**Background**

Builders of machine tools fit a 130 A drive in a closed control cabinet. On a 200 to 240 V three-phase supply the drive draws harmonic current and heavy inrush. They need a three-phase line reactor between mains and drive. It is never repaired, only replaced. We build transformers and chokes in small series. Our presses are small, and tooling for this product may cost 15,000 euros in all.

**Goals**

- 130 A continuous, 50/60 Hz, and 0.13 mH in every phase within 10%, as the drive requires.
- At most 160 W of heat into the cabinet, harmonics included.
- At most 210 mm wide, 135 mm deep and 190 mm high.
- At most 11 kg, so that one fitter can hold it in place.
- Factory cost of at most 160 euros at 2,000 a year.

**Constraints**

- Mounting: four M6 bolts, 69 mm apart across the width, in rows 104 mm apart. They are driven square to the plate with a straight 8 mm extension, with the reactor in place.
- Cables: six narrow ring lugs for 38 mm² and M5, up to 2.5 mm thick, tightened to 2 N·m. Mains cables arrive at the front and drive cables at the rear. Each connection must pass the standard 190 N pull test. One M5 earth lug.
- A touch cover, supplied separately, is held by two M3 screws 136 mm apart, midway between the rows of cable screws. It must clear the fitted lugs.
- Cabinet air reaches 40 °C and can be damp and dusty. There is no fan.
- Bare live metal keeps 5 mm through air, or round solid insulation, from other phases and earthed metal.
- A short circuit of 5 kA lasts up to 0.1 s before the upstream breaker clears it.

The designer's answer:

**What 130 A and 0.13 mH ask for**

The drop is 2π × 50 × 0.13 mH × 130 A = 5.3 V a phase. That is small, so insulation between turns is easy. The hard parts are current, heat and an inductance that holds at the crest of 184 A, which means air gaps in the iron. Mechanically, the worst load is the short circuit, which makes the coils pull and push on each other. After it come the 190 N cable pull and the gap faces, which attract each other twice a cycle.

**One core for three phases**

Three single-phase chokes would each need their own return iron. A 56 mm coil between two 12.5 mm limbs is 81 mm wide, and three make 243 mm against the 210 allowed. On a three-legged core the balanced fluxes cancel, so each leg returns through the others. I take legs of 25 × 50 mm at a pitch of 65 mm, with windows of 40 × 90 mm.

Stamped E sheets are the usual way to build this. They need a die for a part 155 mm wide, which would take much of the tooling money, and in grain-oriented steel the flux would cross the grain in either legs or yokes. I wind the core from strip instead: two inner loops inside one outer loop, each 12.5 mm thick, cut across the legs. The grain follows the flux, there is little scrap and no large die. This is the main choice that the cost aim decides.

**Three gaps instead of one**

With 14.5 turns and 3 mm of gap, μ0 × 14.5² × 1,250 mm² / 3 mm gives 0.110 mH. Flux bulging round the gaps should lift that to between 0.121 and 0.129 mH, depending on the phase.

A single gap would bulge far enough to reach the winding, which starts 5 mm from the leg's sides, and heat it. So two 26 mm blocks in each leg split the gap into three of 1 mm. Each holds a glass-polyester spacer of 0.9 mm and two glue lines of 0.05 mm. The spacers are also the hard stop against the attraction, roughly 0.8 kN a leg.

Crest flux density in the legs is 0.125 mH × 184 A / (14.5 × 1,250 mm² × 0.95 steel), or about 1.33 T. Working at 1.0 T with the same turns would need a third more steel. That adds about 1.7 kg to a 9.5 kg unit and breaks the mass limit.

**Foil coils**

The conductor is copper foil, 80 × 0.5 mm, one turn to a layer, with 0.08 mm aramid paper between turns that differ by only 0.4 V. A solid bar of the same section, say 10 × 4 mm, would stretch 19% at its outside round the former's 8.5 mm corners. Foil stretches 3%.

A mean turn is 218 mm, so a coil holds 3.16 m of foil. Hot, it has 1.86 mΩ and loses 31 W, or 94 W for three. Foil of 0.3 mm would lose about 150 W in the copper alone and leave nothing for harmonics.

Aluminium is cheaper but needs 0.8 mm foil for the same resistance. Packed as loosely, the coils grow to 15 mm a side, the pitch to 75 mm and the reactor to 216 mm.

The half turn brings the start out at the front and the finish at the rear, where the cables are. The price is a few per cent of spread between phases.

Each coil sits on a wound former. Pairs of folding laminate wedges, tapering 3 mm in 80, lock it to the leg at front and rear. The inner wedge of each pair is glued along the leg and splints the stacked blocks.

**Holding the core without holes**

Bolts through the core would cut the strip. One stainless strapping band, 19 × 0.5 mm, goes round the whole core at 2 kN, or 210 MPa. It costs little and needs no tooling.

The lower yoke is clamped between two feet of 3 mm bent steel by three M5 screws. The outer two pass outside the core's rounded shoulders. The middle one sits 5.5 mm higher, in the three-cornered void between the inner loops, with 1 mm of clearance. It has insulating bushes, since feet and screws would otherwise form a shorted turn. An aramid liner keeps the front foot off the sheets' edges, so only the rear foot earths the core. That foot also carries the M5 earth stud.

**Terminals that leave the bolts free**

Pads turned outwards would need a board reaching over the mounting bolts. They turn inwards over the core instead. The glass-epoxy board is then 154 × 83.5 mm, and an 8 mm extension passes its rear edge by 0.75 mm with the bolt rows centred on the feet.

Straight 18 × 2.5 mm bars rise from the foil. A separate stamped terminal is soldered to each, and the lap takes up differences in coil height. Each terminal holds a pressed-in flanged nut that bears directly on the copper, so the lug is never clamped through plastic.

The board is riveted to a 1.5 mm steel bracket under the band. The band falls off the bracket's ends at 14 and 17 degrees and presses it down with 2 kN × (sin 14° + sin 17°) = 1.1 kN. Friction on the core at 0.15 would hold only 165 N of the 190 N pull, so two hooks reach over the yoke's faces.

**How 2,000 a year are made**

- Core halves are wound, annealed, bonded, cut and ground, which asks for even build and round corners.
- Blocks and terminals come from small press dies; the nuts are cold headed, with no undercut.
- Feet and bracket are laser cut and bent, with holes near bends drilled afterwards.
- Bars, spacers and wedges are sawn from stock. The board is routed, so its notches have round corners.
- Liner, barrier and yoke sheets are cut with steel-rule dies.
- Band, buckle, bushes, screws, rivets, earth stud and the M3 cover posts are bought.

**Order of assembly**

1. Weld the start bar to the foil, wind, weld the finish bar and tape the coil.
2. Take the core as two E shapes: the outer loop is wound over the inner two, and all are cut together. Stack spacers, blocks and inner wedges on the lower one and drop the coils on.
3. Add the upper E and drive the outer wedges.
4. Lay the bracket on, tension the band and shut its buckle. Add the barrier and the feet.
5. Mask contacts and seats, then varnish and bake against damp.
6. Fit terminals, nuts and posts to the board, rivet it down, solder the laps where they lie and tape them.
7. Add the terminal screws and the label, and test.

**Check against the brief**

- Inductance: to be tested. The lowest phase, estimated at 0.121 mH, is only 3% above the limit; if it tests low, the gap spacers must be thinner. Beside the void the outer loop may reach 1.6 T at the crest, more than the legs but short of the steel's 2.0 T.
- Heat: to be tested. About 110 W on a sine; I allow 140 W with harmonics.
- Continuous duty at 40 °C, in damp and dust: to be tested. The estimated rise is 75 K on a sine and perhaps 95 K with harmonics, which gives 135 °C against 155 °C for class F.
- Size: met, 186 × 120.5 × 173 mm against 210 × 135 × 190 mm.
- Mass: met, 9.5 kg of the 11 kg allowed.
- Mounting: met. Open slots 7 mm wide and 69 mm apart take the 104 mm rows. The extension has its 0.75 mm at the board, and more if the reactor is slid forward in the slots.
- Lugs and earth: met. Over a 2.5 mm lug the screw still engages 5 mm of thread. The earth stud leaves 4.5 mm for its lug.
- Touch cover: met. The posts are 136 mm apart and 20 mm long. Posts of 13 mm would clear the screw heads by 2.6 mm with the thickest lug fitted, but a lug's barrel stands higher: about 13 mm across on a 2 mm pad, it reaches 15 mm above the board. At 20 mm the cover passes 5 mm over it.
- Cable pull: to be tested. On an outer terminal it also twists the bracket with 190 N × 65 mm = 12 N·m. Friction under the bracket's ends holds at most 165 N × 48 mm = 8 N·m, so the hooks, which have 0.8 mm of play, and the bars must take the rest. The bars' share has to be worked out first; if it is too much for their soldered laps, the hooks must be wider and fit closer.
- Clearance: met, about 6 mm at the tightest open place, where 5 mm is asked. With no lug fitted, the middle front screw ends 2.7 mm above the bracket, so a barrier lies under it and the way round is 8 mm.
- Short circuit: to be tested. The terminal's 20 mm² neck carries 250 A/mm² and warms by about 45 K in 0.1 s. The core saturates, so the reactor limits little until the breaker clears the fault. The coils then pull and push on each other about (5,000 / 130)² = 1,500 times as hard as at 130 A. What wraps, wedges and leads bear must be calculated before release.
- Cost and tooling: not costed. The wound core, the band and the sawn parts serve both, but the sums against 160 and 15,000 euros must be done before release.

One weak spot lies outside the targets. The terminals rise an estimated 65 K on a sine, to 105 °C, and may reach about 120 °C with harmonics, so the cables need heat-resistant insulation. Common cable is good for 70 or 90 °C and could char here and catch fire, so the label on the board calls for cable good for 150 °C, and the instructions must do the same. The builders have yet to be asked whether they will fit it; if not, the coils need thicker foil to run cooler. The terminals must still be tested with it fitted before release.

design.py (build123d, millimetres) builds the pieces and their assembly, and ends with product, the parts list, where each made piece names the folder of its shop programs. Its other words: bodies: what moves as one, the first standing still; joins: how the copies of a body hold; flexible: thin and springy; order: each copy with the way it comes from, and how far; stands: false if it is held, hung or bolted down; mounted: what a wall, door or bench holds; set: formed after fitting; in_place: wound, tied or threaded where it sits; yearly: how many are made in a year; spec: the ratings, loads, sizes and flows of such a product.

FILE: design.py
"""Three-phase line reactor, 130 A, 0.13 mH: three foil coils on a banded, gapped cut core."""
from math import acos, atan2, cos, hypot, pi, sin, tan

from build123d import *


AMPS, VOLTS, HZ = 130, 240, 50

# Core: two inner loops and one outer loop of wound strip, cut across the legs
PITCH = 65
BUILD = 12.5
LEG = 2 * BUILD
CORE_D = 50
WINDOW_W, WINDOW_H, WINDOW_R = PITCH - LEG, 90, 2
CORE_W, CORE_H, CORE_R = 2 * PITCH + LEG, WINDOW_H + 2 * LEG, WINDOW_R + LEG
CORE_LIFT = 1
MID_Z = CORE_LIFT + CORE_H / 2
CORE_TOP = CORE_LIFT + CORE_H
# Two blocks share each leg's gap out along the foil, which keeps the fringing flux out of it
GAP, BLOCK_H = 1, 26  # three gaps give 0.13 mH, and 1.33 T at the crest of 130 A
SPACER_T = 0.9  # a glue line of 0.05 on each face makes up the gap
GAP_PITCH = BLOCK_H + GAP
CUT_Z = GAP_PITCH + GAP / 2

# Lead bars, and the terminals that are soldered onto them
BAR_W = 18
BAR_T = 2.5
BAR_SHORT, TAIL_SHORT = 6, 8  # a bar ends under the board and a tail over the coil, so that the lap takes up the coil's place
TERMINAL_T, TERMINAL_R, TERMINAL_CORNER = 2, 1.6, 0.7
NECK_W, PAD_W, PAD_REACH, SCREW_IN = 10, 13, 19, 12  # the neck keys into the board; only 5 long, it loses 0.1 W and is no warmer than the tail
SOLDER_HOLE, SOLDER_UP = 3, 10  # feeds the lap, and pilots the strip
TERMINAL_THREAD, TERMINAL_SCREW_L = 5, 10  # at 2 Nm; over a lug of 2.5 mm the screw still fills its nut
FLANGE_D, FLANGE_T, COLLAR_D, SPIGOT_D, SPIGOT_H = 12, 1.2, 8.8, 6.6, 1.7  # the terminal nut
COLLAR_PLAY, COLLAR_HOLE, PAD_HOLE = 0.2, 9, 6.5
SLEEVE_T = 0.4

# Coils
SHEET_W, SHEET_D, SHEET_T = WINDOW_W - 2 * WINDOW_R, 62, 1.5
END_PLAY = 1  # so that the upper core seats on the spacers and never on the coils
COIL_H = WINDOW_H - 2 * SHEET_T - END_PLAY
COIL_Z = MID_Z - WINDOW_H / 2 + SHEET_T
FORMER_W, FORMER_D, FORMER_R, FORMER_T = 35, 64, 8.5, 1  # depth and wall
TURNS, FOIL_W, FOIL_T = 14.5, 80, 0.5  # the half turn brings the finish to the rear
MARGIN = (COIL_H - FOIL_W) / 2  # aramid paper 0.08, class F, stands beyond the foil
SIDE_BUILD, END_BUILD = 10, 10.5
LAYER_STEP, LAYER_GROOVE = 4, 0.2
COIL_W, COIL_R = FORMER_W + 2 * SIDE_BUILD, 22
WRAP_T = 0.4
LAP_T, LAP_W, LAP_PITCH, LAPS = 0.2, 7, 17, 4  # the tape's laps as level rings
WEDGE_W, WEDGE_L, WEDGE_TIP = 16, 80, 1.5
WEDGE_ROOM = (FORMER_D - CORE_D) / 2 - FORMER_T
START_Y = -FORMER_D / 2 - BAR_T  # outer face of the bar under the first turn
FINISH_Y = FORMER_D / 2 + END_BUILD + BAR_T  # outer face of the bar on the last turn

# Board and its bracket
ARM_X, ARM_W, BRACKET_D, BRACKET_H = 30, 10, 58, 8
BRACKET_T, BRACKET_R = 1.5, 0.8
BRACKET_LIP = 11
SADDLE_L, SADDLE_D = 96, 22  # ends near the core's shoulders, where the band falls steeply and presses with 1 kN
SADDLE_MID_D = 46  # between the arms
HOOK_W, HOOK_H = 14, 5  # over both faces of the yoke
BOARD_W, BOARD_T = 154, 2
BOARD_FRONT, BOARD_REAR = START_Y - TERMINAL_T, FINISH_Y + TERMINAL_T
BOARD_D, BOARD_Y, BOARD_Z = BOARD_REAR - BOARD_FRONT, (BOARD_FRONT + BOARD_REAR) / 2, CORE_TOP + BRACKET_H
BOARD_TOP = BOARD_Z + BOARD_T
COLLAR_H = BOARD_T + COLLAR_PLAY
NOTCH_IN, NOTCH_PLAY, NOTCH_R = 4.5, 0.5, 1.6
BARRIER_W, BARRIER_D, BARRIER_T, BARRIER_Y = 24, 18, 0.5, -21.5  # solid insulation under the middle terminal screw; the way round it is 8
RIVET_Y, RIVET_D, RIVET_HOLE = 22.5, 2.4, 2.5
RIVET_HEAD, RIVET_HEAD_H, RIVET_BORE = 5, 0.7, 1.4
RIVET_TAIL, RIVET_TAIL_H = 3.6, 2
RIVET_CLEAR = 2.6
POST_X, POST_AF, POST_H, POST_THREAD, POST_STUD, POST_HOLE = 68, 5.5, 20, 3, 6, 3.4  # the cover clears the lugs' barrels, which reach 15 above the board
POST_BORE = 8
LABEL_W, LABEL_D, LABEL_T = 70, 23, 0.1

BAR_Z = COIL_Z + MARGIN
BAR_L = BOARD_Z - BAR_SHORT - BAR_Z
TAIL_Z = COIL_Z + COIL_H + TAIL_SHORT
TAIL_RISE = BOARD_TOP - TERMINAL_R - TAIL_Z
TAIL_L = TAIL_RISE - TERMINAL_CORNER
NECK_K = 0.38
NECK_BEND = pi / 2 * (TERMINAL_R + NECK_K * TERMINAL_T)
PAD_FROM = TAIL_RISE + NECK_BEND + TERMINAL_CORNER  # the pad widens only past the bend
PAD_ZERO = TAIL_RISE + NECK_BEND - TERMINAL_R - TERMINAL_T  # where the pad's sizes start in the flat
SLEEVE_H = TAIL_SHORT + TAIL_L

# Band
BAND_W, BAND_T, BAND_R, BAND_PLAY = 19, 0.5, 2, 0.05
SEAL_X, SEAL_L, SEAL_T, SEAL_ROOM, BAND_TAIL = 10, 22, 1.2, 1.3, 5
SEAL_W = BAND_W + 2 * SEAL_T

# Feet: open slots for M6 bolts; rows 104 apart leave a straight driver room past the board
FOOT_L, FOOT_W, FOOT_H, FOOT_T = 185, 35, 23.5, 3
FOOT_R = 2.5  # the brake's inside radius
SLOT_PITCH, SLOT_W, SLOT_IN = 69, 7, 14
FOOT_Y = CORE_D / 2 + FOOT_T
SIDE_SCREWS = [(hand * 76, 11.5) for hand in (-1, 1)]  # outside the core's shoulders
MID_SCREW = (0, 17)  # through the void between the loops
FOOT_HOLE, FOOT_SCREW_L = 5.5, 70  # M5 at 1.5 Nm
EARTH_X, EARTH_OUT, EARTH_D, EARTH_L = 85, 26, 5, 15  # M5 stud for the earth lug, on the rear foot beyond the board's end
BUSH_D, BUSH_T = 7, 1  # keeps screws and feet from forming a shorted turn
LINER_L, LINER_H, LINER_T = 165, 21, 0.5  # behind the front foot, so that only the rear foot touches the sheets' edges and earths the core
LINER_Z = FOOT_T + LINER_H / 2
LINER_HOLES = [(x, z - LINER_Z) for x, z in (*SIDE_SCREWS, MID_SCREW)]

# Washers; the springy ones are drawn pressed flat
WASHER_D, WASHER_BORE, WASHER_T = 10, 5.3, 1  # ISO 7089 M5
WIDE_D, WIDE_T = 12, 0.8
WAVE_D, WAVE_BORE, WAVE_T = 7, 3.2, 0.5  # DIN 137 M3
SPRING_D, SPRING_BORE, SPRING_T, SPRING_SLIT = 9.2, 5.1, 1.2, 0.6
TOOTHED_T, TEETH, TOOTH = 0.6, 8, 1.2  # DIN 6797 A M5

UP = (Align.CENTER, Align.MIN)
STAND = (Align.CENTER, Align.CENTER, Align.MIN)
HANG = (Align.CENTER, Align.CENTER, Align.MAX)
LEGS = [-PITCH, 0, PITCH]
WINDOWS = [-PITCH / 2, PITCH / 2]
NOTCHES = [(x, y) for y in (BOARD_FRONT, BOARD_REAR) for x in LEGS]
TERMINALS = [(x, y) for y in (BOARD_FRONT + SCREW_IN, BOARD_REAR - SCREW_IN) for x in LEGS]
RIVETS = [(x, y) for x in (-ARM_X, ARM_X) for y in (-RIVET_Y, RIVET_Y)]
POSTS = [(-POST_X, BOARD_Y), (POST_X, BOARD_Y)]


def slope(radius, run, rise):
    """The angle at which a taut strip falls from an edge onto a round whose centre lies run ahead and rise below."""
    return acos(radius / hypot(run, rise)) - atan2(run, rise)


def core_half(width, height, radius, cut):
    """The upper half of a loop that is wound on a mandrel of these sizes."""
    with BuildPart() as half:
        with BuildSketch(Plane.XZ):
            RectangleRounded(width + 2 * BUILD, height + 2 * BUILD, radius + BUILD)
            RectangleRounded(width, height, radius, mode=Mode.SUBTRACT)
        extrude(amount=CORE_D / 2, both=True)
        split(bisect_by=Plane.XY.offset(cut))
    return half.part


def make_inner_core(cut=CUT_Z):
    return core_half(WINDOW_W, WINDOW_H, WINDOW_R, cut)


def make_outer_core(cut=CUT_Z):
    return core_half(CORE_W - LEG, CORE_H - LEG, CORE_R - BUILD, cut)


def make_core_block(height=BLOCK_H):
    with BuildPart() as block:
        Box(LEG, CORE_D, height)
    return block.part


def make_gap_spacer():
    with BuildPart() as spacer:
        Box(LEG, CORE_D, SPACER_T)
    return spacer.part


def make_yoke_sheet():
    with BuildPart() as sheet:
        Box(SHEET_W, SHEET_D, SHEET_T, align=STAND)
    return sheet.part


def make_former():
    with BuildPart() as former:
        with BuildSketch():
            RectangleRounded(FORMER_W, FORMER_D, FORMER_R)
            offset(amount=-FORMER_T, mode=Mode.SUBTRACT)
        extrude(amount=COIL_H)
    return former.part


def layer(share):
    """The winding's outline, from its bore (0) to its outside (1)."""
    with BuildSketch() as outline:
        with Locations((0, -BAR_T / 2)):
            RectangleRounded(FORMER_W + 2 * SIDE_BUILD * share, FORMER_D + BAR_T + 2 * END_BUILD * share,
                             FORMER_R + (COIL_R - FORMER_R) * share)
    return outline.sketch


def make_winding():
    """Foil and paper, wound from the start bar onto the former."""
    with BuildPart() as winding:
        with BuildSketch():
            add(layer(1))
            add(layer(0), mode=Mode.SUBTRACT)
        extrude(amount=COIL_H)
        with BuildSketch(Plane.XY.offset(COIL_H)):  # the layers' edges, one line for four turns
            for turn in reversed(range(LAYER_STEP, int(TURNS), LAYER_STEP)):
                add(layer(turn / TURNS))
                offset(layer(turn / TURNS), -LAYER_GROOVE, mode=Mode.SUBTRACT)
        extrude(amount=-LAYER_GROOVE, mode=Mode.SUBTRACT)
    return winding.part


def make_wrap():
    """Glass tape over the winding and the finish bar, thicker where it laps."""
    x, y = COIL_W / 2 - COIL_R, FINISH_Y - BAR_T - COIL_R
    fall = slope(COIL_R, x - BAR_W / 2, FINISH_Y - y)
    lands = (x + COIL_R * sin(fall), y + COIL_R * cos(fall))
    with BuildPart() as wrap:
        with BuildSketch(mode=Mode.PRIVATE) as bore:
            add(layer(1))
            Polygon((-lands[0], lands[1]), lands, (BAR_W / 2, FINISH_Y), (-BAR_W / 2, FINISH_Y), align=None)
        with BuildSketch():
            offset(bore.sketch, WRAP_T)
        extrude(amount=COIL_H)
        with BuildSketch(*[Plane.XY.offset(LAP_PITCH * (lap + 1)) for lap in range(LAPS)]):
            offset(bore.sketch, WRAP_T + LAP_T)
        extrude(amount=LAP_W)
        extrude(bore.sketch, COIL_H, mode=Mode.SUBTRACT)
    return wrap.part


def make_wedge(width=WEDGE_W):
    """One of a folding pair, thick end down, its back on y = 0."""
    with BuildPart() as wedge:
        with BuildSketch(Plane.YZ):
            Polygon((0, -WEDGE_L / 2), (0, WEDGE_L / 2), (-WEDGE_TIP, WEDGE_L / 2), (WEDGE_TIP - WEDGE_ROOM, -WEDGE_L / 2), align=None)
        extrude(amount=width / 2, both=True)
    return wedge.part


def make_leg_wedge():
    """Splints the leg's blocks; its thick end centres the former by the round corners of the bore."""
    return make_wedge(LEG)


def make_lead_bar():
    """The outer face lies on y = 0."""
    with BuildPart() as bar:
        with BuildSketch():
            Rectangle(BAR_W, BAR_T, align=UP)
        extrude(amount=BAR_L)
    return bar.part


def terminal_flat():
    """The terminal before its pad is bent over: tail, neck and pad along y."""
    with BuildSketch() as flat:
        Rectangle(BAR_W, TAIL_L, align=UP)
        Rectangle(NECK_W, PAD_FROM, align=UP)
        with Locations((0, PAD_FROM)):
            Rectangle(PAD_W, PAD_ZERO + PAD_REACH - PAD_FROM, align=UP)
        fillet(flat.vertices().filter_by_position(Axis.X, -PAD_W / 2, PAD_W / 2), TERMINAL_CORNER)
        for y, d in ((SOLDER_UP, SOLDER_HOLE), (PAD_ZERO + SCREW_IN, PAD_HOLE)):
            with Locations((0, y)):
                Circle(d / 2, mode=Mode.SUBTRACT)
    return flat.sketch


def make_terminal():
    """The tail's outer face lies on y = 0. The pad takes a narrow ring lug for 38 mm2 and M5 (JIS C 2805 type, 38-S5)."""
    tail = split(terminal_flat(), Plane.ZX.offset(TAIL_RISE), Keep.BOTTOM)
    pad = split(terminal_flat(), Plane.ZX.offset(TAIL_RISE + NECK_BEND))
    with BuildPart() as terminal:
        with BuildSketch(Plane.XZ):
            add(tail)
        extrude(amount=-TERMINAL_T)
        with BuildSketch(Plane.XY.offset(TAIL_RISE)):
            Rectangle(NECK_W, TERMINAL_T, align=UP)
        revolve(axis=Axis((0, TERMINAL_T + TERMINAL_R, TAIL_RISE), (-1, 0, 0)), revolution_arc=90)
        with BuildSketch(Plane((0, -PAD_ZERO, TAIL_RISE + TERMINAL_R))):
            add(pad)
        extrude(amount=TERMINAL_T)
    return terminal.part


def make_terminal_nut():
    """The knurled spigot is pressed into the pad and the flange traps the board.
    The collar bears on the pad at z = 0, so the lug is clamped through metal alone."""
    with BuildPart() as nut:
        Cylinder(SPIGOT_D / 2, SPIGOT_H, align=STAND)
        Cylinder(COLLAR_D / 2, COLLAR_H, align=HANG)
        with Locations((0, 0, -COLLAR_H)):
            Cylinder(FLANGE_D / 2, FLANGE_T, align=HANG)
        Hole(TERMINAL_THREAD / 2)
    return nut.part


def make_sleeve():
    """Tape round the bar and, further up, round its lap with the terminal. The bar's inner face lies on y = 0."""
    with BuildPart() as sleeve:
        for wall, mode in ((SLEEVE_T, Mode.ADD), (0, Mode.SUBTRACT)):
            for z, depth in ((0, BAR_T), (TAIL_SHORT, BAR_T + TERMINAL_T), (SLEEVE_H, BAR_T + TERMINAL_T)):
                with BuildSketch(Plane((0, -depth / 2, z))):
                    Rectangle(BAR_W, depth)
                    if wall:
                        offset(amount=wall)
            loft(ruled=True, mode=mode)
    return sleeve.part


def band_corners():
    """Corners (x, z, radius) of the band's inner face, from its under end to its over end."""
    x, z, edge = CORE_W / 2, CORE_H / 2, SADDLE_L / 2
    under, over = z + BRACKET_T, z + BRACKET_T + BAND_T + BAND_PLAY

    def shoulder(level):  # the band slopes from the saddle's end onto the core's shoulder
        return level - (x - edge) * tan(slope(CORE_R, x - CORE_R - edge, level - z + CORE_R))

    return [(edge, under, 0), (-edge, under, BAND_R), (-x, shoulder(under), CORE_R), (-x, -z, CORE_R),
            (x, -z, CORE_R), (x, shoulder(over), CORE_R), (edge, over, BAND_R), (SEAL_X - SEAL_L / 2 - BAND_TAIL, over, 0)]


def make_band():
    corners = band_corners()
    with BuildPart() as band:
        with BuildLine() as path:
            Polyline([(x, 0, z) for x, z, _ in corners])
            for x, z, radius in corners[1:-1]:
                fillet(path.vertices().sort_by_distance((x, 0, z))[0], radius)
        with BuildSketch(Plane.YZ.offset(corners[0][0])):
            with Locations((0, corners[0][1])):
                Rectangle(BAND_W, BAND_T, align=UP)
        sweep(path=path.line)
    return band.part


def make_seal():
    lap = 2 * BAND_T + BAND_PLAY
    with BuildPart() as seal:
        with BuildSketch(Plane.YZ):
            with Locations((0, BRACKET_T + lap / 2)):
                RectangleRounded(SEAL_W, lap + 2 * SEAL_T, SEAL_T)
                Rectangle(BAND_W, lap, mode=Mode.SUBTRACT)
        extrude(amount=SEAL_L / 2, both=True)
    return seal.part


def make_bracket():
    """A saddle under the band, with four arms up to the board, two hooks down over the yoke and a window for the band's seal."""
    with BuildPart() as bracket:
        Box(SADDLE_L, SADDLE_D, BRACKET_T, align=STAND)
        Box(2 * ARM_X, SADDLE_MID_D, BRACKET_T, align=STAND)
        with BuildSketch(Plane.YZ.offset(-ARM_X), Plane.YZ.offset(ARM_X)):
            RectangleRounded(BRACKET_D, BRACKET_H, BRACKET_R + BRACKET_T, align=UP)
            offset(amount=-BRACKET_T, mode=Mode.SUBTRACT)
            with Locations((0, BRACKET_H)):
                Rectangle(BRACKET_D - 2 * BRACKET_LIP, BRACKET_H, mode=Mode.SUBTRACT)
        extrude(amount=ARM_W / 2, both=True)
        with BuildSketch(Plane.YZ.shift_origin((0, 0, -HOOK_H))):
            RectangleRounded(CORE_D + 2 * (BRACKET_R + BRACKET_T), 2 * (HOOK_H + BRACKET_T), BRACKET_R + BRACKET_T)
            offset(amount=-BRACKET_T, mode=Mode.SUBTRACT)
            split(bisect_by=Plane.ZX)
        extrude(amount=HOOK_W / 2, both=True)
        with Locations((SEAL_X, 0)):
            Box(SEAL_L + 2 * SEAL_ROOM, SEAL_W + 2 * SEAL_ROOM, BRACKET_T, align=STAND, mode=Mode.SUBTRACT)
        with Locations([(x, y, BRACKET_H) for x, y in RIVETS]):
            Hole(RIVET_HOLE / 2, BRACKET_T)
    return bracket.part


def make_foot():
    """The face that grips the core lies on y = 0."""
    with BuildPart() as foot:
        with BuildSketch(Plane.YZ) as angle:
            Rectangle(FOOT_W, FOOT_T, align=(Align.MAX, Align.MIN))
            Rectangle(FOOT_T, FOOT_H, align=(Align.MAX, Align.MIN))
            fillet(angle.vertices().sort_by_distance((0, 0))[0], FOOT_R + FOOT_T)
            fillet(angle.vertices().sort_by_distance((-FOOT_T, FOOT_T))[0], FOOT_R)
        extrude(amount=FOOT_L / 2, both=True)
        with BuildSketch():
            with Locations((-SLOT_PITCH / 2, -FOOT_W), (SLOT_PITCH / 2, -FOOT_W)):
                SlotCenterToCenter(2 * SLOT_IN, SLOT_W, rotation=90)
        extrude(amount=FOOT_T, mode=Mode.SUBTRACT)
        with BuildSketch(Plane.XZ):
            with Locations(SIDE_SCREWS):
                Circle(FOOT_HOLE / 2)
            with Locations(MID_SCREW):
                Circle(BUSH_D / 2)
        extrude(amount=FOOT_T, mode=Mode.SUBTRACT)
    return foot.part


def make_rear_foot():
    with BuildPart() as foot:
        add(make_foot())
        with Locations((-EARTH_X, -EARTH_OUT)):
            Hole(EARTH_D / 2)
    return foot.part


def make_foot_liner():
    with BuildPart() as liner:
        Box(LINER_L, LINER_H, LINER_T, align=STAND)
        with Locations(LINER_HOLES):
            Hole(FOOT_HOLE / 2)
    return liner.part


def make_board():
    """The origin lies over the core's middle."""
    with BuildPart() as board:
        with BuildSketch():
            with Locations((0, BOARD_Y)):
                Rectangle(BOARD_W, BOARD_D)
            with Locations(NOTCHES):
                RectangleRounded(NECK_W + NOTCH_PLAY, 2 * NOTCH_IN, NOTCH_R, mode=Mode.SUBTRACT)
        extrude(amount=BOARD_T)
        for places, d in ((RIVETS, RIVET_CLEAR), (POSTS, POST_HOLE), (TERMINALS, COLLAR_HOLE)):
            with Locations(places):
                Hole(d / 2)
    return board.part


def make_barrier():
    with BuildPart() as barrier:
        Box(BARRIER_W, BARRIER_D, BARRIER_T, align=STAND)
    return barrier.part


def make_label():
    with BuildPart() as label:
        Box(LABEL_W, LABEL_D, LABEL_T, align=STAND)
    return label.part


def make_rivet():
    grip = BOARD_T + BRACKET_T
    with BuildPart() as rivet:
        Cylinder(RIVET_HEAD / 2, RIVET_HEAD_H, align=STAND)
        fillet(rivet.edges().sort_by(Axis.Z)[-1], RIVET_HEAD_H * 0.8)
        Cylinder(RIVET_D / 2, grip, align=HANG)
        with Locations((0, 0, -grip)):
            Cylinder(RIVET_TAIL / 2, RIVET_TAIL_H, align=HANG)
        Hole(RIVET_BORE / 2)
    return rivet.part


def make_post():
    with BuildPart() as post:
        with BuildSketch():
            RegularPolygon(POST_AF / 2, 6, major_radius=False)
        extrude(amount=POST_H)
        Cylinder(POST_THREAD / 2, POST_STUD, align=HANG)
        with Locations((0, 0, POST_H)):
            Hole(POST_THREAD / 2, POST_BORE)
    return post.part


def make_spring_washer():
    with BuildPart() as washer:
        with BuildSketch():
            Circle(SPRING_D / 2)
            Circle(SPRING_BORE / 2, mode=Mode.SUBTRACT)
            Rectangle(SPRING_SLIT, SPRING_D, align=UP, mode=Mode.SUBTRACT)
        extrude(amount=SPRING_T)
    return washer.part


def make_toothed_washer():
    with BuildPart() as washer:
        with BuildSketch():
            Circle(WASHER_D / 2)
            Circle(WASHER_BORE / 2, mode=Mode.SUBTRACT)
            with PolarLocations(WASHER_D / 2, TEETH):
                Rectangle(2 * TOOTH, TOOTH, mode=Mode.SUBTRACT)
        extrude(amount=TOOTHED_T)
    return washer.part


def make_bush():
    with BuildPart() as bush:
        Cylinder(WIDE_D / 2, BUSH_T, align=STAND)
        Cylinder(BUSH_D / 2 - 0.05, FOOT_T - 0.5, align=HANG)
        Hole(SPRING_BORE / 2)
    return bush.part


def make_washer(d, bore, thickness):
    with BuildPart() as washer:
        Cylinder(d / 2, thickness, align=STAND)
        Hole(bore / 2)
    return washer.part


def make_screw(d, length):
    head, high = {3: (5.6, 2.4), 5: (9.5, 3.7)}[d]  # ISO 7045
    with BuildPart() as screw:
        Cylinder(head / 2, high, align=STAND)
        fillet(screw.edges().sort_by(Axis.Z)[-1], high / 2)
        Cylinder(d / 2, length, align=HANG)
        with BuildSketch(Plane.XZ, Plane.YZ):  # cross recess
            Polygon((-d / 2, high), (-d / 6, high / 4), (d / 6, high / 4), (d / 2, high), align=None)
        extrude(amount=d / 10, both=True, mode=Mode.SUBTRACT)
    return screw.part


def make_nut(d):
    flats, high = {3: (5.5, 2.4), 5: (8, 4.7)}[d]  # ISO 4032
    with BuildPart() as nut:
        with BuildSketch():
            RegularPolygon(flats / 2, 6, major_radius=False)
        extrude(amount=high)
        Hole(d / 2)
    return nut.part


def make_earth_stud():
    with BuildPart() as stud:  # self-clinching; its flush head is left off
        Cylinder(EARTH_D / 2, EARTH_L, align=STAND)
    return stud.part


if __name__ == "__main__":
    outer_core, inner_core, gap_spacer, yoke_sheet = make_outer_core(), make_inner_core(), make_gap_spacer(), make_yoke_sheet()
    block, former, winding, wrap, wedge, leg_wedge = make_core_block(), make_former(), make_winding(), make_wrap(), make_wedge(), make_leg_wedge()
    lead_bar, sleeve, terminal, terminal_nut = make_lead_bar(), make_sleeve(), make_terminal(), make_terminal_nut()
    rivet, post, bush, post_washer = make_rivet(), make_post(), make_bush(), make_washer(WAVE_D, WAVE_BORE, WAVE_T)
    washer, wide_washer, spring_washer = make_washer(WASHER_D, WASHER_BORE, WASHER_T), make_washer(WIDE_D, WASHER_BORE, WIDE_T), make_spring_washer()
    foot_screw, terminal_screw, cover_screw = make_screw(5, FOOT_SCREW_L), make_screw(TERMINAL_THREAD, TERMINAL_SCREW_L), make_screw(3, 6)
    nut, post_nut = make_nut(5), make_nut(3)

    halves = [Location((0, 0, MID_Z), (0, turn, 0)) for turn in (180, 0)]
    sides = [Rot(0, 0, turn) for turn in (0, 180)]
    leads = [Pos(x, y) * side for y, side in zip((START_Y, FINISH_Y), sides) for x in LEGS]
    pads = [Pos(x, y, BOARD_TOP + TERMINAL_T) for x, y in TERMINALS]
    seats = [(*SIDE_SCREWS[0], 0), (*MID_SCREW, BUSH_T), (*SIDE_SCREWS[1], 0)]
    fronts = [Location((x, -FOOT_Y - LINER_T - out, z), (90, 0, 0)) for x, z, out in seats]
    rears = [Location((x, FOOT_Y + out, z), (-90, 0, 0)) for x, z, out in seats]
    earth = Pos(EARTH_X, CORE_D / 2 + EARTH_OUT)
    earth_lug = earth * Pos(0, 0, FOOT_T + TOOTHED_T)

    assembly = Compound(children=[
        *[half * outer_core for half in halves],  # Outer core
        *[Pos(x, 0) * half * inner_core for half in halves for x in WINDOWS],  # Inner core
        *[Pos(x, 0, MID_Z + row * GAP_PITCH) * gap_spacer for row in (-1, 0, 1) for x in LEGS],  # Gap spacer
        *[Pos(x, 0, MID_Z + row * GAP_PITCH / 2) * block for row in (-1, 1) for x in LEGS],  # Core block
        *[Pos(x, 0, z) * yoke_sheet for z in (COIL_Z - SHEET_T, COIL_Z + COIL_H + END_PLAY) for x in WINDOWS],  # Yoke sheet
        *[Pos(x, 0, COIL_Z) * former for x in LEGS],  # Former
        *[Pos(x, 0, COIL_Z) * winding for x in LEGS],  # Winding
        *[Pos(x, 0, COIL_Z) * wrap for x in LEGS],  # Coil wrap
        *[Pos(x, 0, MID_Z) * side * Pos(0, -CORE_D / 2) * leg_wedge for side in sides for x in LEGS],  # Leg wedge
        *[Pos(x, 0, MID_Z) * side * Location((0, -CORE_D / 2 - WEDGE_ROOM, 0), (180, 0, 0)) * wedge for side in sides for x in LEGS],  # Wedge
        *[lead * Pos(0, 0, BAR_Z) * lead_bar for lead in leads],  # Lead bar
        *[lead * Pos(0, -TERMINAL_T, TAIL_Z) * terminal for lead in leads],  # Terminal
        *[lead * Pos(0, BAR_T, COIL_Z + COIL_H) * sleeve for lead in leads],  # Lead sleeve
        Pos(0, 0, CORE_TOP) * make_bracket(),  # Bracket-1
        Pos(0, 0, MID_Z) * make_band(),  # Core band-1
        Pos(SEAL_X, 0, CORE_TOP) * make_seal(),  # Band seal-1
        Location((0, -CORE_D / 2, LINER_Z), (90, 0, 0)) * make_foot_liner(),  # Foot liner-1
        Pos(0, -CORE_D / 2 - LINER_T) * make_foot(),  # Foot-1
        Location((0, CORE_D / 2, 0), (0, 0, 180)) * make_rear_foot(),  # Rear foot-1
        *[seat * Pos(0, 0, -BUSH_T) * bush for seat in (fronts[1], rears[1])],  # Insulating bush
        *[seat * wide_washer for seat in fronts + rears],  # Foot washer
        *[seat * Pos(0, 0, WIDE_T + SPRING_T) * foot_screw for seat in fronts],  # Foot screw
        *[seat * Pos(0, 0, WIDE_T) * nut for seat in rears],  # Foot nut
        Pos(0, 0, BOARD_Z) * make_board(),  # Terminal board-1
        Pos(0, BOARD_Y, BOARD_TOP) * make_label(),  # Label-1
        *[Pos(x, y, BOARD_TOP) * rivet for x, y in RIVETS],  # Rivet
        *[Pos(x, y, BOARD_TOP) * post for x, y in POSTS],  # Cover post
        *[Pos(x, y, BOARD_Z - WAVE_T) * post_washer for x, y in POSTS],  # Post washer
        *[Location((x, y, BOARD_Z - WAVE_T), (180, 0, 0)) * post_nut for x, y in POSTS],  # Post nut
        *[Pos(x, y, BOARD_TOP + POST_H) * cover_screw for x, y in POSTS],  # Cover screw
        *[Pos(x, y, BOARD_TOP) * terminal_nut for x, y in TERMINALS],  # Terminal nut
        *[pad * washer for pad in pads],  # Terminal washer
        *[pad * Pos(0, 0, WASHER_T) * spring_washer for pad in pads],  # Spring washer
        *[seat * Pos(0, 0, WIDE_T) * spring_washer for seat in fronts],  # Spring washer
        *[pad * Pos(0, 0, WASHER_T + SPRING_T) * terminal_screw for pad in pads],  # Terminal screw
        Pos(0, BARRIER_Y, CORE_TOP + BRACKET_T) * make_barrier(),  # Barrier-1
        earth * make_earth_stud(),  # Earth stud-1
        earth * Pos(0, 0, FOOT_T) * make_toothed_washer(),  # Toothed washer-1
        earth_lug * washer,  # Earth washer-1
        earth_lug * Pos(0, 0, WASHER_T) * spring_washer,  # Spring washer-10
        earth_lug * Pos(0, 0, WASHER_T + SPRING_T) * nut,  # Earth nut-1
    ])


def copies(name, *numbers):
    return [f"{name}-{n}" for n in numbers]


def put(names, way=(0, 0, 1), travel=30):
    return {"put": names, "from": way, "travel": travel}


def coil_steps(n):
    return [{"put": [f"Former-{n}"]},
            put([f"Lead bar-{n}"], FRONT),
            {"put": [f"Winding-{n}"], "in_place": "wound"},
            put([f"Lead bar-{n + 3}"], REAR),
            {"put": [f"Coil wrap-{n}"], "in_place": "wound"}]


FRONT, REAR, BELOW = (0, -1, 0), (0, 1, 0), (0, 0, -1)
THREE, FOUR, SIX = range(1, 4), range(1, 5), range(1, 7)
FEET = ["Foot-1", "Rear foot-1"]
CORE_STEEL = "grain-oriented electrical steel"
YELLOW_ZINC = "#a8963f zinc steel"

product = {
    "name": "Three-phase line reactor 130 A 0.13 mH",
    "yearly": 2000,
    "pieces": {
        "Outer core": {"folder": "outer_core", "material": CORE_STEEL, "finish": "#23221b plastic"},
        "Inner core": {"folder": "inner_core", "material": CORE_STEEL, "finish": "#23221b plastic"},
        "Core block": {"folder": "core_block", "material": CORE_STEEL, "finish": "#23221b plastic"},
        "Gap spacer": {"folder": "gap_spacer", "material": "GPO-3 laminate", "finish": "#7a2812 plastic"},
        "Yoke sheet": {"folder": "yoke_sheet", "material": "aramid paper", "finish": "#96300f plastic"},
        "Former": {"folder": "former", "material": "insulation winding", "finish": "#7a2812 plastic"},
        "Winding": {"folder": "winding", "material": "copper winding", "finish": "#c9ad48 plastic"},
        "Coil wrap": {"folder": "coil_wrap", "material": "insulation winding", "finish": "#c4830f plastic"},
        "Wedge": {"folder": "wedge", "material": "GPO-3 laminate", "finish": "#7a2812 plastic"},
        "Leg wedge": {"folder": "leg_wedge", "material": "GPO-3 laminate", "finish": "#7a2812 plastic"},
        "Lead bar": {"folder": "lead_bar", "material": "copper ETP", "finish": "tin"},
        "Terminal": {"folder": "terminal", "material": "copper ETP", "finish": "tin"},
        "Terminal nut": {"folder": "terminal_nut", "material": "cold-heading steel C10C", "finish": YELLOW_ZINC,
                         "threads": [{"male": False, "d": TERMINAL_THREAD, "pitch": 0.8, "from": [0, 0, SPIGOT_H], "to": [0, 0, -COLLAR_H - FLANGE_T]}]},
        "Lead sleeve": {"folder": "lead_sleeve", "material": "insulation winding", "finish": "#d9d6bc plastic"},
        "Bracket": {"folder": "bracket", "material": "steel DC01", "finish": YELLOW_ZINC},
        "Foot": {"folder": "foot", "material": "steel DC01", "finish": YELLOW_ZINC},
        "Rear foot": {"folder": "rear_foot", "material": "steel DC01", "finish": YELLOW_ZINC},
        "Foot liner": {"folder": "foot_liner", "material": "aramid paper", "finish": "#7a2812 plastic"},
        "Barrier": {"folder": "barrier", "material": "aramid paper", "finish": "#8a7c3a plastic"},
        "Terminal board": {"folder": "terminal_board", "material": "G10 laminate", "finish": "#8d9a6c plastic"},
        "Label": {"folder": "label", "material": "polyester film", "finish": "#f1f3e6 plastic"},  # its print calls for cable good for 150 C
        "Core band": {"bought": f"stainless strapping band {BAND_W} x {BAND_T}, off the coil", "material": "stainless steel 304", "finish": "stainless steel",
                      "grams": 45, "flexible": True},
        "Band seal": {"bought": f"ear-lock buckle for {BAND_W} mm band", "material": "stainless steel 304", "finish": "stainless steel", "grams": 10},  # drawn shut, without its ears and the tail's fold
        "Insulating bush": {"bought": "insulating shoulder washer M5, PPS", "material": "PPS-GF40", "finish": "#3a2c18 plastic", "grams": 0.2},
        "Foot washer": {"bought": "plain washer 5.3 x 12 x 0.8", "material": "steel", "finish": YELLOW_ZINC, "grams": 0.6},
        "Foot screw": {"bought": "cross-recessed pan head screw JIS B 1111 M5 x 70", "material": "steel", "finish": YELLOW_ZINC, "grams": 10,
                       "threads": [{"male": True, "d": 5, "pitch": 0.8, "from": [0, 0, 0], "to": [0, 0, -FOOT_SCREW_L]}]},
        "Foot nut": {"bought": "ISO4032 M5", "finish": YELLOW_ZINC},
        "Rivet": {"bought": "blind rivet ISO 15979 2.4 x 6", "material": "steel", "finish": "zinc steel", "grams": 0.3, "set": True},
        "Cover post": {"bought": f"hexagon standoff M3 x {POST_H}, male-female", "material": "brass", "finish": "nickel", "grams": 4.3,
                       "threads": [{"male": True, "d": POST_THREAD, "pitch": 0.5, "from": [0, 0, 0], "to": [0, 0, -POST_STUD]},
                                   {"male": False, "d": POST_THREAD, "pitch": 0.5, "from": [0, 0, POST_H], "to": [0, 0, POST_H - POST_BORE]}]},
        "Earth stud": {"bought": f"STUD M{EARTH_D}x{EARTH_L}"},
        "Toothed washer": {"bought": "toothed lock washer DIN 6797 A 5.3", "material": "spring steel", "finish": YELLOW_ZINC, "grams": 0.2},
        "Earth washer": {"bought": "ISO7089 M5", "finish": YELLOW_ZINC},
        "Earth nut": {"bought": "ISO4032 M5", "finish": YELLOW_ZINC},
        "Post washer": {"bought": "DIN137 M3"},
        "Post nut": {"bought": "ISO4032 M3"},
        "Cover screw": {"bought": "ISO7045 M3x6", "finish": "nickel"},
        "Terminal washer": {"bought": "ISO7089 M5", "finish": YELLOW_ZINC},
        "Spring washer": {"bought": "spring washer DIN 127 B5", "material": "spring steel", "finish": YELLOW_ZINC, "grams": 0.4},
        "Terminal screw": {"bought": f"ISO7045 M5x{TERMINAL_SCREW_L}", "finish": YELLOW_ZINC},
    },
    "bodies": {"reactor": []},
    "joins": [
        # resin and varnish: the unit is dipped and baked once band and feet are tight, with the bars' ends, the bolts' seats
        # and the earth stud masked; board and terminals come later. Each piece lists the coat
        *[[f"Inner core-{n}", f"Outer core-{(n + 1) // 2}", "glue"] for n in FOUR],
        *[[f"Gap spacer-{n + row}", f"Outer core-{half}", "glue"] for n in (1, 3) for half, row in ((1, 0), (2, 6))],
        *[[f"Gap spacer-{2 if n < 3 else 8}", f"Inner core-{n}", "glue"] for n in FOUR],
        *[[f"Gap spacer-{n + row}", f"Core block-{n}", "glue"] for n in SIX for row in (0, 3)],
        *[[f"Yoke sheet-{n}", f"Inner core-{n}", "glue"] for n in FOUR],
        *[[f"Winding-{n}", f"{other}-{n}", "glue"] for n in THREE for other in ("Former", "Coil wrap")],
        *[[f"Leg wedge-{n + row}", f"Core block-{n + level}", "glue"] for n in THREE for row in (0, 3) for level in (0, 3)],
        *[[f"Wedge-{n + row}", other, "glue"] for n in THREE for row in (0, 3) for other in (f"Former-{n}", f"Leg wedge-{n + row}")],
        *[[f"Lead sleeve-{n}", f"Lead bar-{n}", "glue"] for n in SIX],
        *[["Bracket-1", other, "glue"] for other in ("Outer core-2", "Core band-1", "Barrier-1")],  # varnish; the band and the hooks carry the load
        # each end of the foil is seam-welded to its bar on the winder's table, clear of the coil, and then wound on
        *[[f"Lead bar-{n + row}", f"Winding-{n}", "weld"] for n in THREE for row in (0, 3)],
        *[[f"Terminal-{n}", f"Lead bar-{n}", "solder"] for n in SIX],  # tin-silver, with resistance tongs, once the board is riveted
        # the band is pulled to 2 kN by a long tail between the bracket's arms, folded back and cut; the seal's ears are struck down from above
        ["Band seal-1", "Core band-1", "crimp"],
        # it bears on bare steel, and so earths the bracket and the upper core through the lower core and the rear foot
        *[["Core band-1", f"Outer core-{n}", "tie"] for n in (1, 2)],
        *[[f"Rivet-{n}", held, "stake"] for n in FOUR for held in ("Terminal board-1", "Bracket-1")],  # set by pulling the mandrel
        *[[f"Terminal nut-{n}", f"Terminal-{n}", "press"] for n in SIX],
        ["Earth stud-1", "Rear foot-1", "press"],  # clinched: the foot's steel flows into ribs and a groove
        ["Label-1", "Terminal board-1", "glue"],
    ],
    "order": [
        # the outer loop is wound over the inner two, and all are cut and ground as one E; here they are nested
        {"put": ["Outer core-1"]},
        put(["Inner core-1"], travel=70), put(["Inner core-2"], travel=70),
        put(copies("Yoke sheet", 1, 2), travel=60),
        put(copies("Gap spacer", 1, 2, 3)), put(copies("Core block", 1, 2, 3)), put(copies("Gap spacer", 4, 5, 6)),
        put(copies("Core block", 4, 5, 6)), put(copies("Gap spacer", 7, 8, 9)),
        put(copies("Leg wedge", 1, 2, 3), FRONT), put(copies("Leg wedge", 4, 5, 6), REAR),
        *[step for n in THREE for step in ({"group": f"coil {n}", "steps": coil_steps(n)}, put([f"@coil {n}"], travel=100))],
        {"group": "upper core", "steps": [{"put": ["Outer core-2"]}, put(["Inner core-3"], BELOW, 70), put(["Inner core-4"], BELOW, 70),
                                          put(copies("Yoke sheet", 3, 4), BELOW, 70)]},
        put(["@upper core"], travel=110),
        put(copies("Wedge", *SIX), travel=150),  # driven until tight
        put(["Bracket-1"]), put(["Band seal-1"]),
        {"put": ["Core band-1"], "in_place": "threaded"},
        put(["Barrier-1"]),
        {"group": "rear foot", "steps": [{"put": ["Rear foot-1"]}, put(["Earth stud-1"], BELOW)]},
        {"group": "front foot", "steps": [{"put": ["Foot-1"]}, put(["Insulating bush-1"], FRONT, 45),
                                          put(copies("Foot washer", 1, 2, 3), FRONT, 45), put(copies("Spring washer", 7, 8, 9), FRONT, 45),
                                          put(copies("Foot screw", *THREE), FRONT, 110), put(["Foot liner-1"], REAR, 80)]},
        put(["@front foot"], FRONT, 110), put(["@rear foot"], REAR), put(["Insulating bush-2"], REAR, 45),
        put(copies("Foot washer", 4, 5, 6), REAR, 45), put(copies("Foot nut", *THREE), REAR, 45),
        {"group": "board", "steps": [{"put": ["Terminal board-1"]}, put(copies("Terminal", 1, 2, 3), FRONT), put(copies("Terminal", 4, 5, 6), REAR),
                                     put(copies("Terminal nut", *SIX), BELOW, 40), put(copies("Cover post", 1, 2)),
                                     put(copies("Post washer", 1, 2), BELOW, 40), put(copies("Post nut", 1, 2), BELOW, 40)]},
        put(["@board"], travel=40),
        put(copies("Rivet", *FOUR)),
        {"put": copies("Lead sleeve", *SIX), "in_place": "wound"},
        put(copies("Terminal washer", *SIX)), put(copies("Spring washer", *SIX)), put(copies("Terminal screw", *SIX)),
        put(copies("Cover screw", 1, 2) + ["Label-1"]),
        put(["Toothed washer-1"]), put(["Earth washer-1"]), put(["Spring washer-10"]), put(["Earth nut-1"]),
    ],
    "stands": False,
    "mounted": FEET,
    # an open unit for a cabinet; ka is the supply's fault current, which the breaker upstream clears
    # it loses 110 W hot on a sine, for a rise of 75 K; watts_lost leaves room for the drive's harmonics
    "spec": {"volts": VOLTS, "amps": AMPS, "hz": HZ, "ka": 5, "watts_lost": 140, "cooling": "AN", "ip": 0, "grams": 9500,
             "size": [FOOT_L, CORE_D + LINER_T + 2 * FOOT_W, None],
             "loads": [{"on": f"Terminal screw-{n}", "newtons": 190, "way": way} for n, way in ((2, FRONT), (6, REAR))],  # the pull test of a 35 mm2 cable
             # the terminals are screws in captive nuts, and the feet's holes are open slots
             "mates": [*[[f"Terminal screw-{n}", "stud M5"] for n in SIX], *[[foot, f"holes {SLOT_PITCH}"] for foot in FEET]]},
}
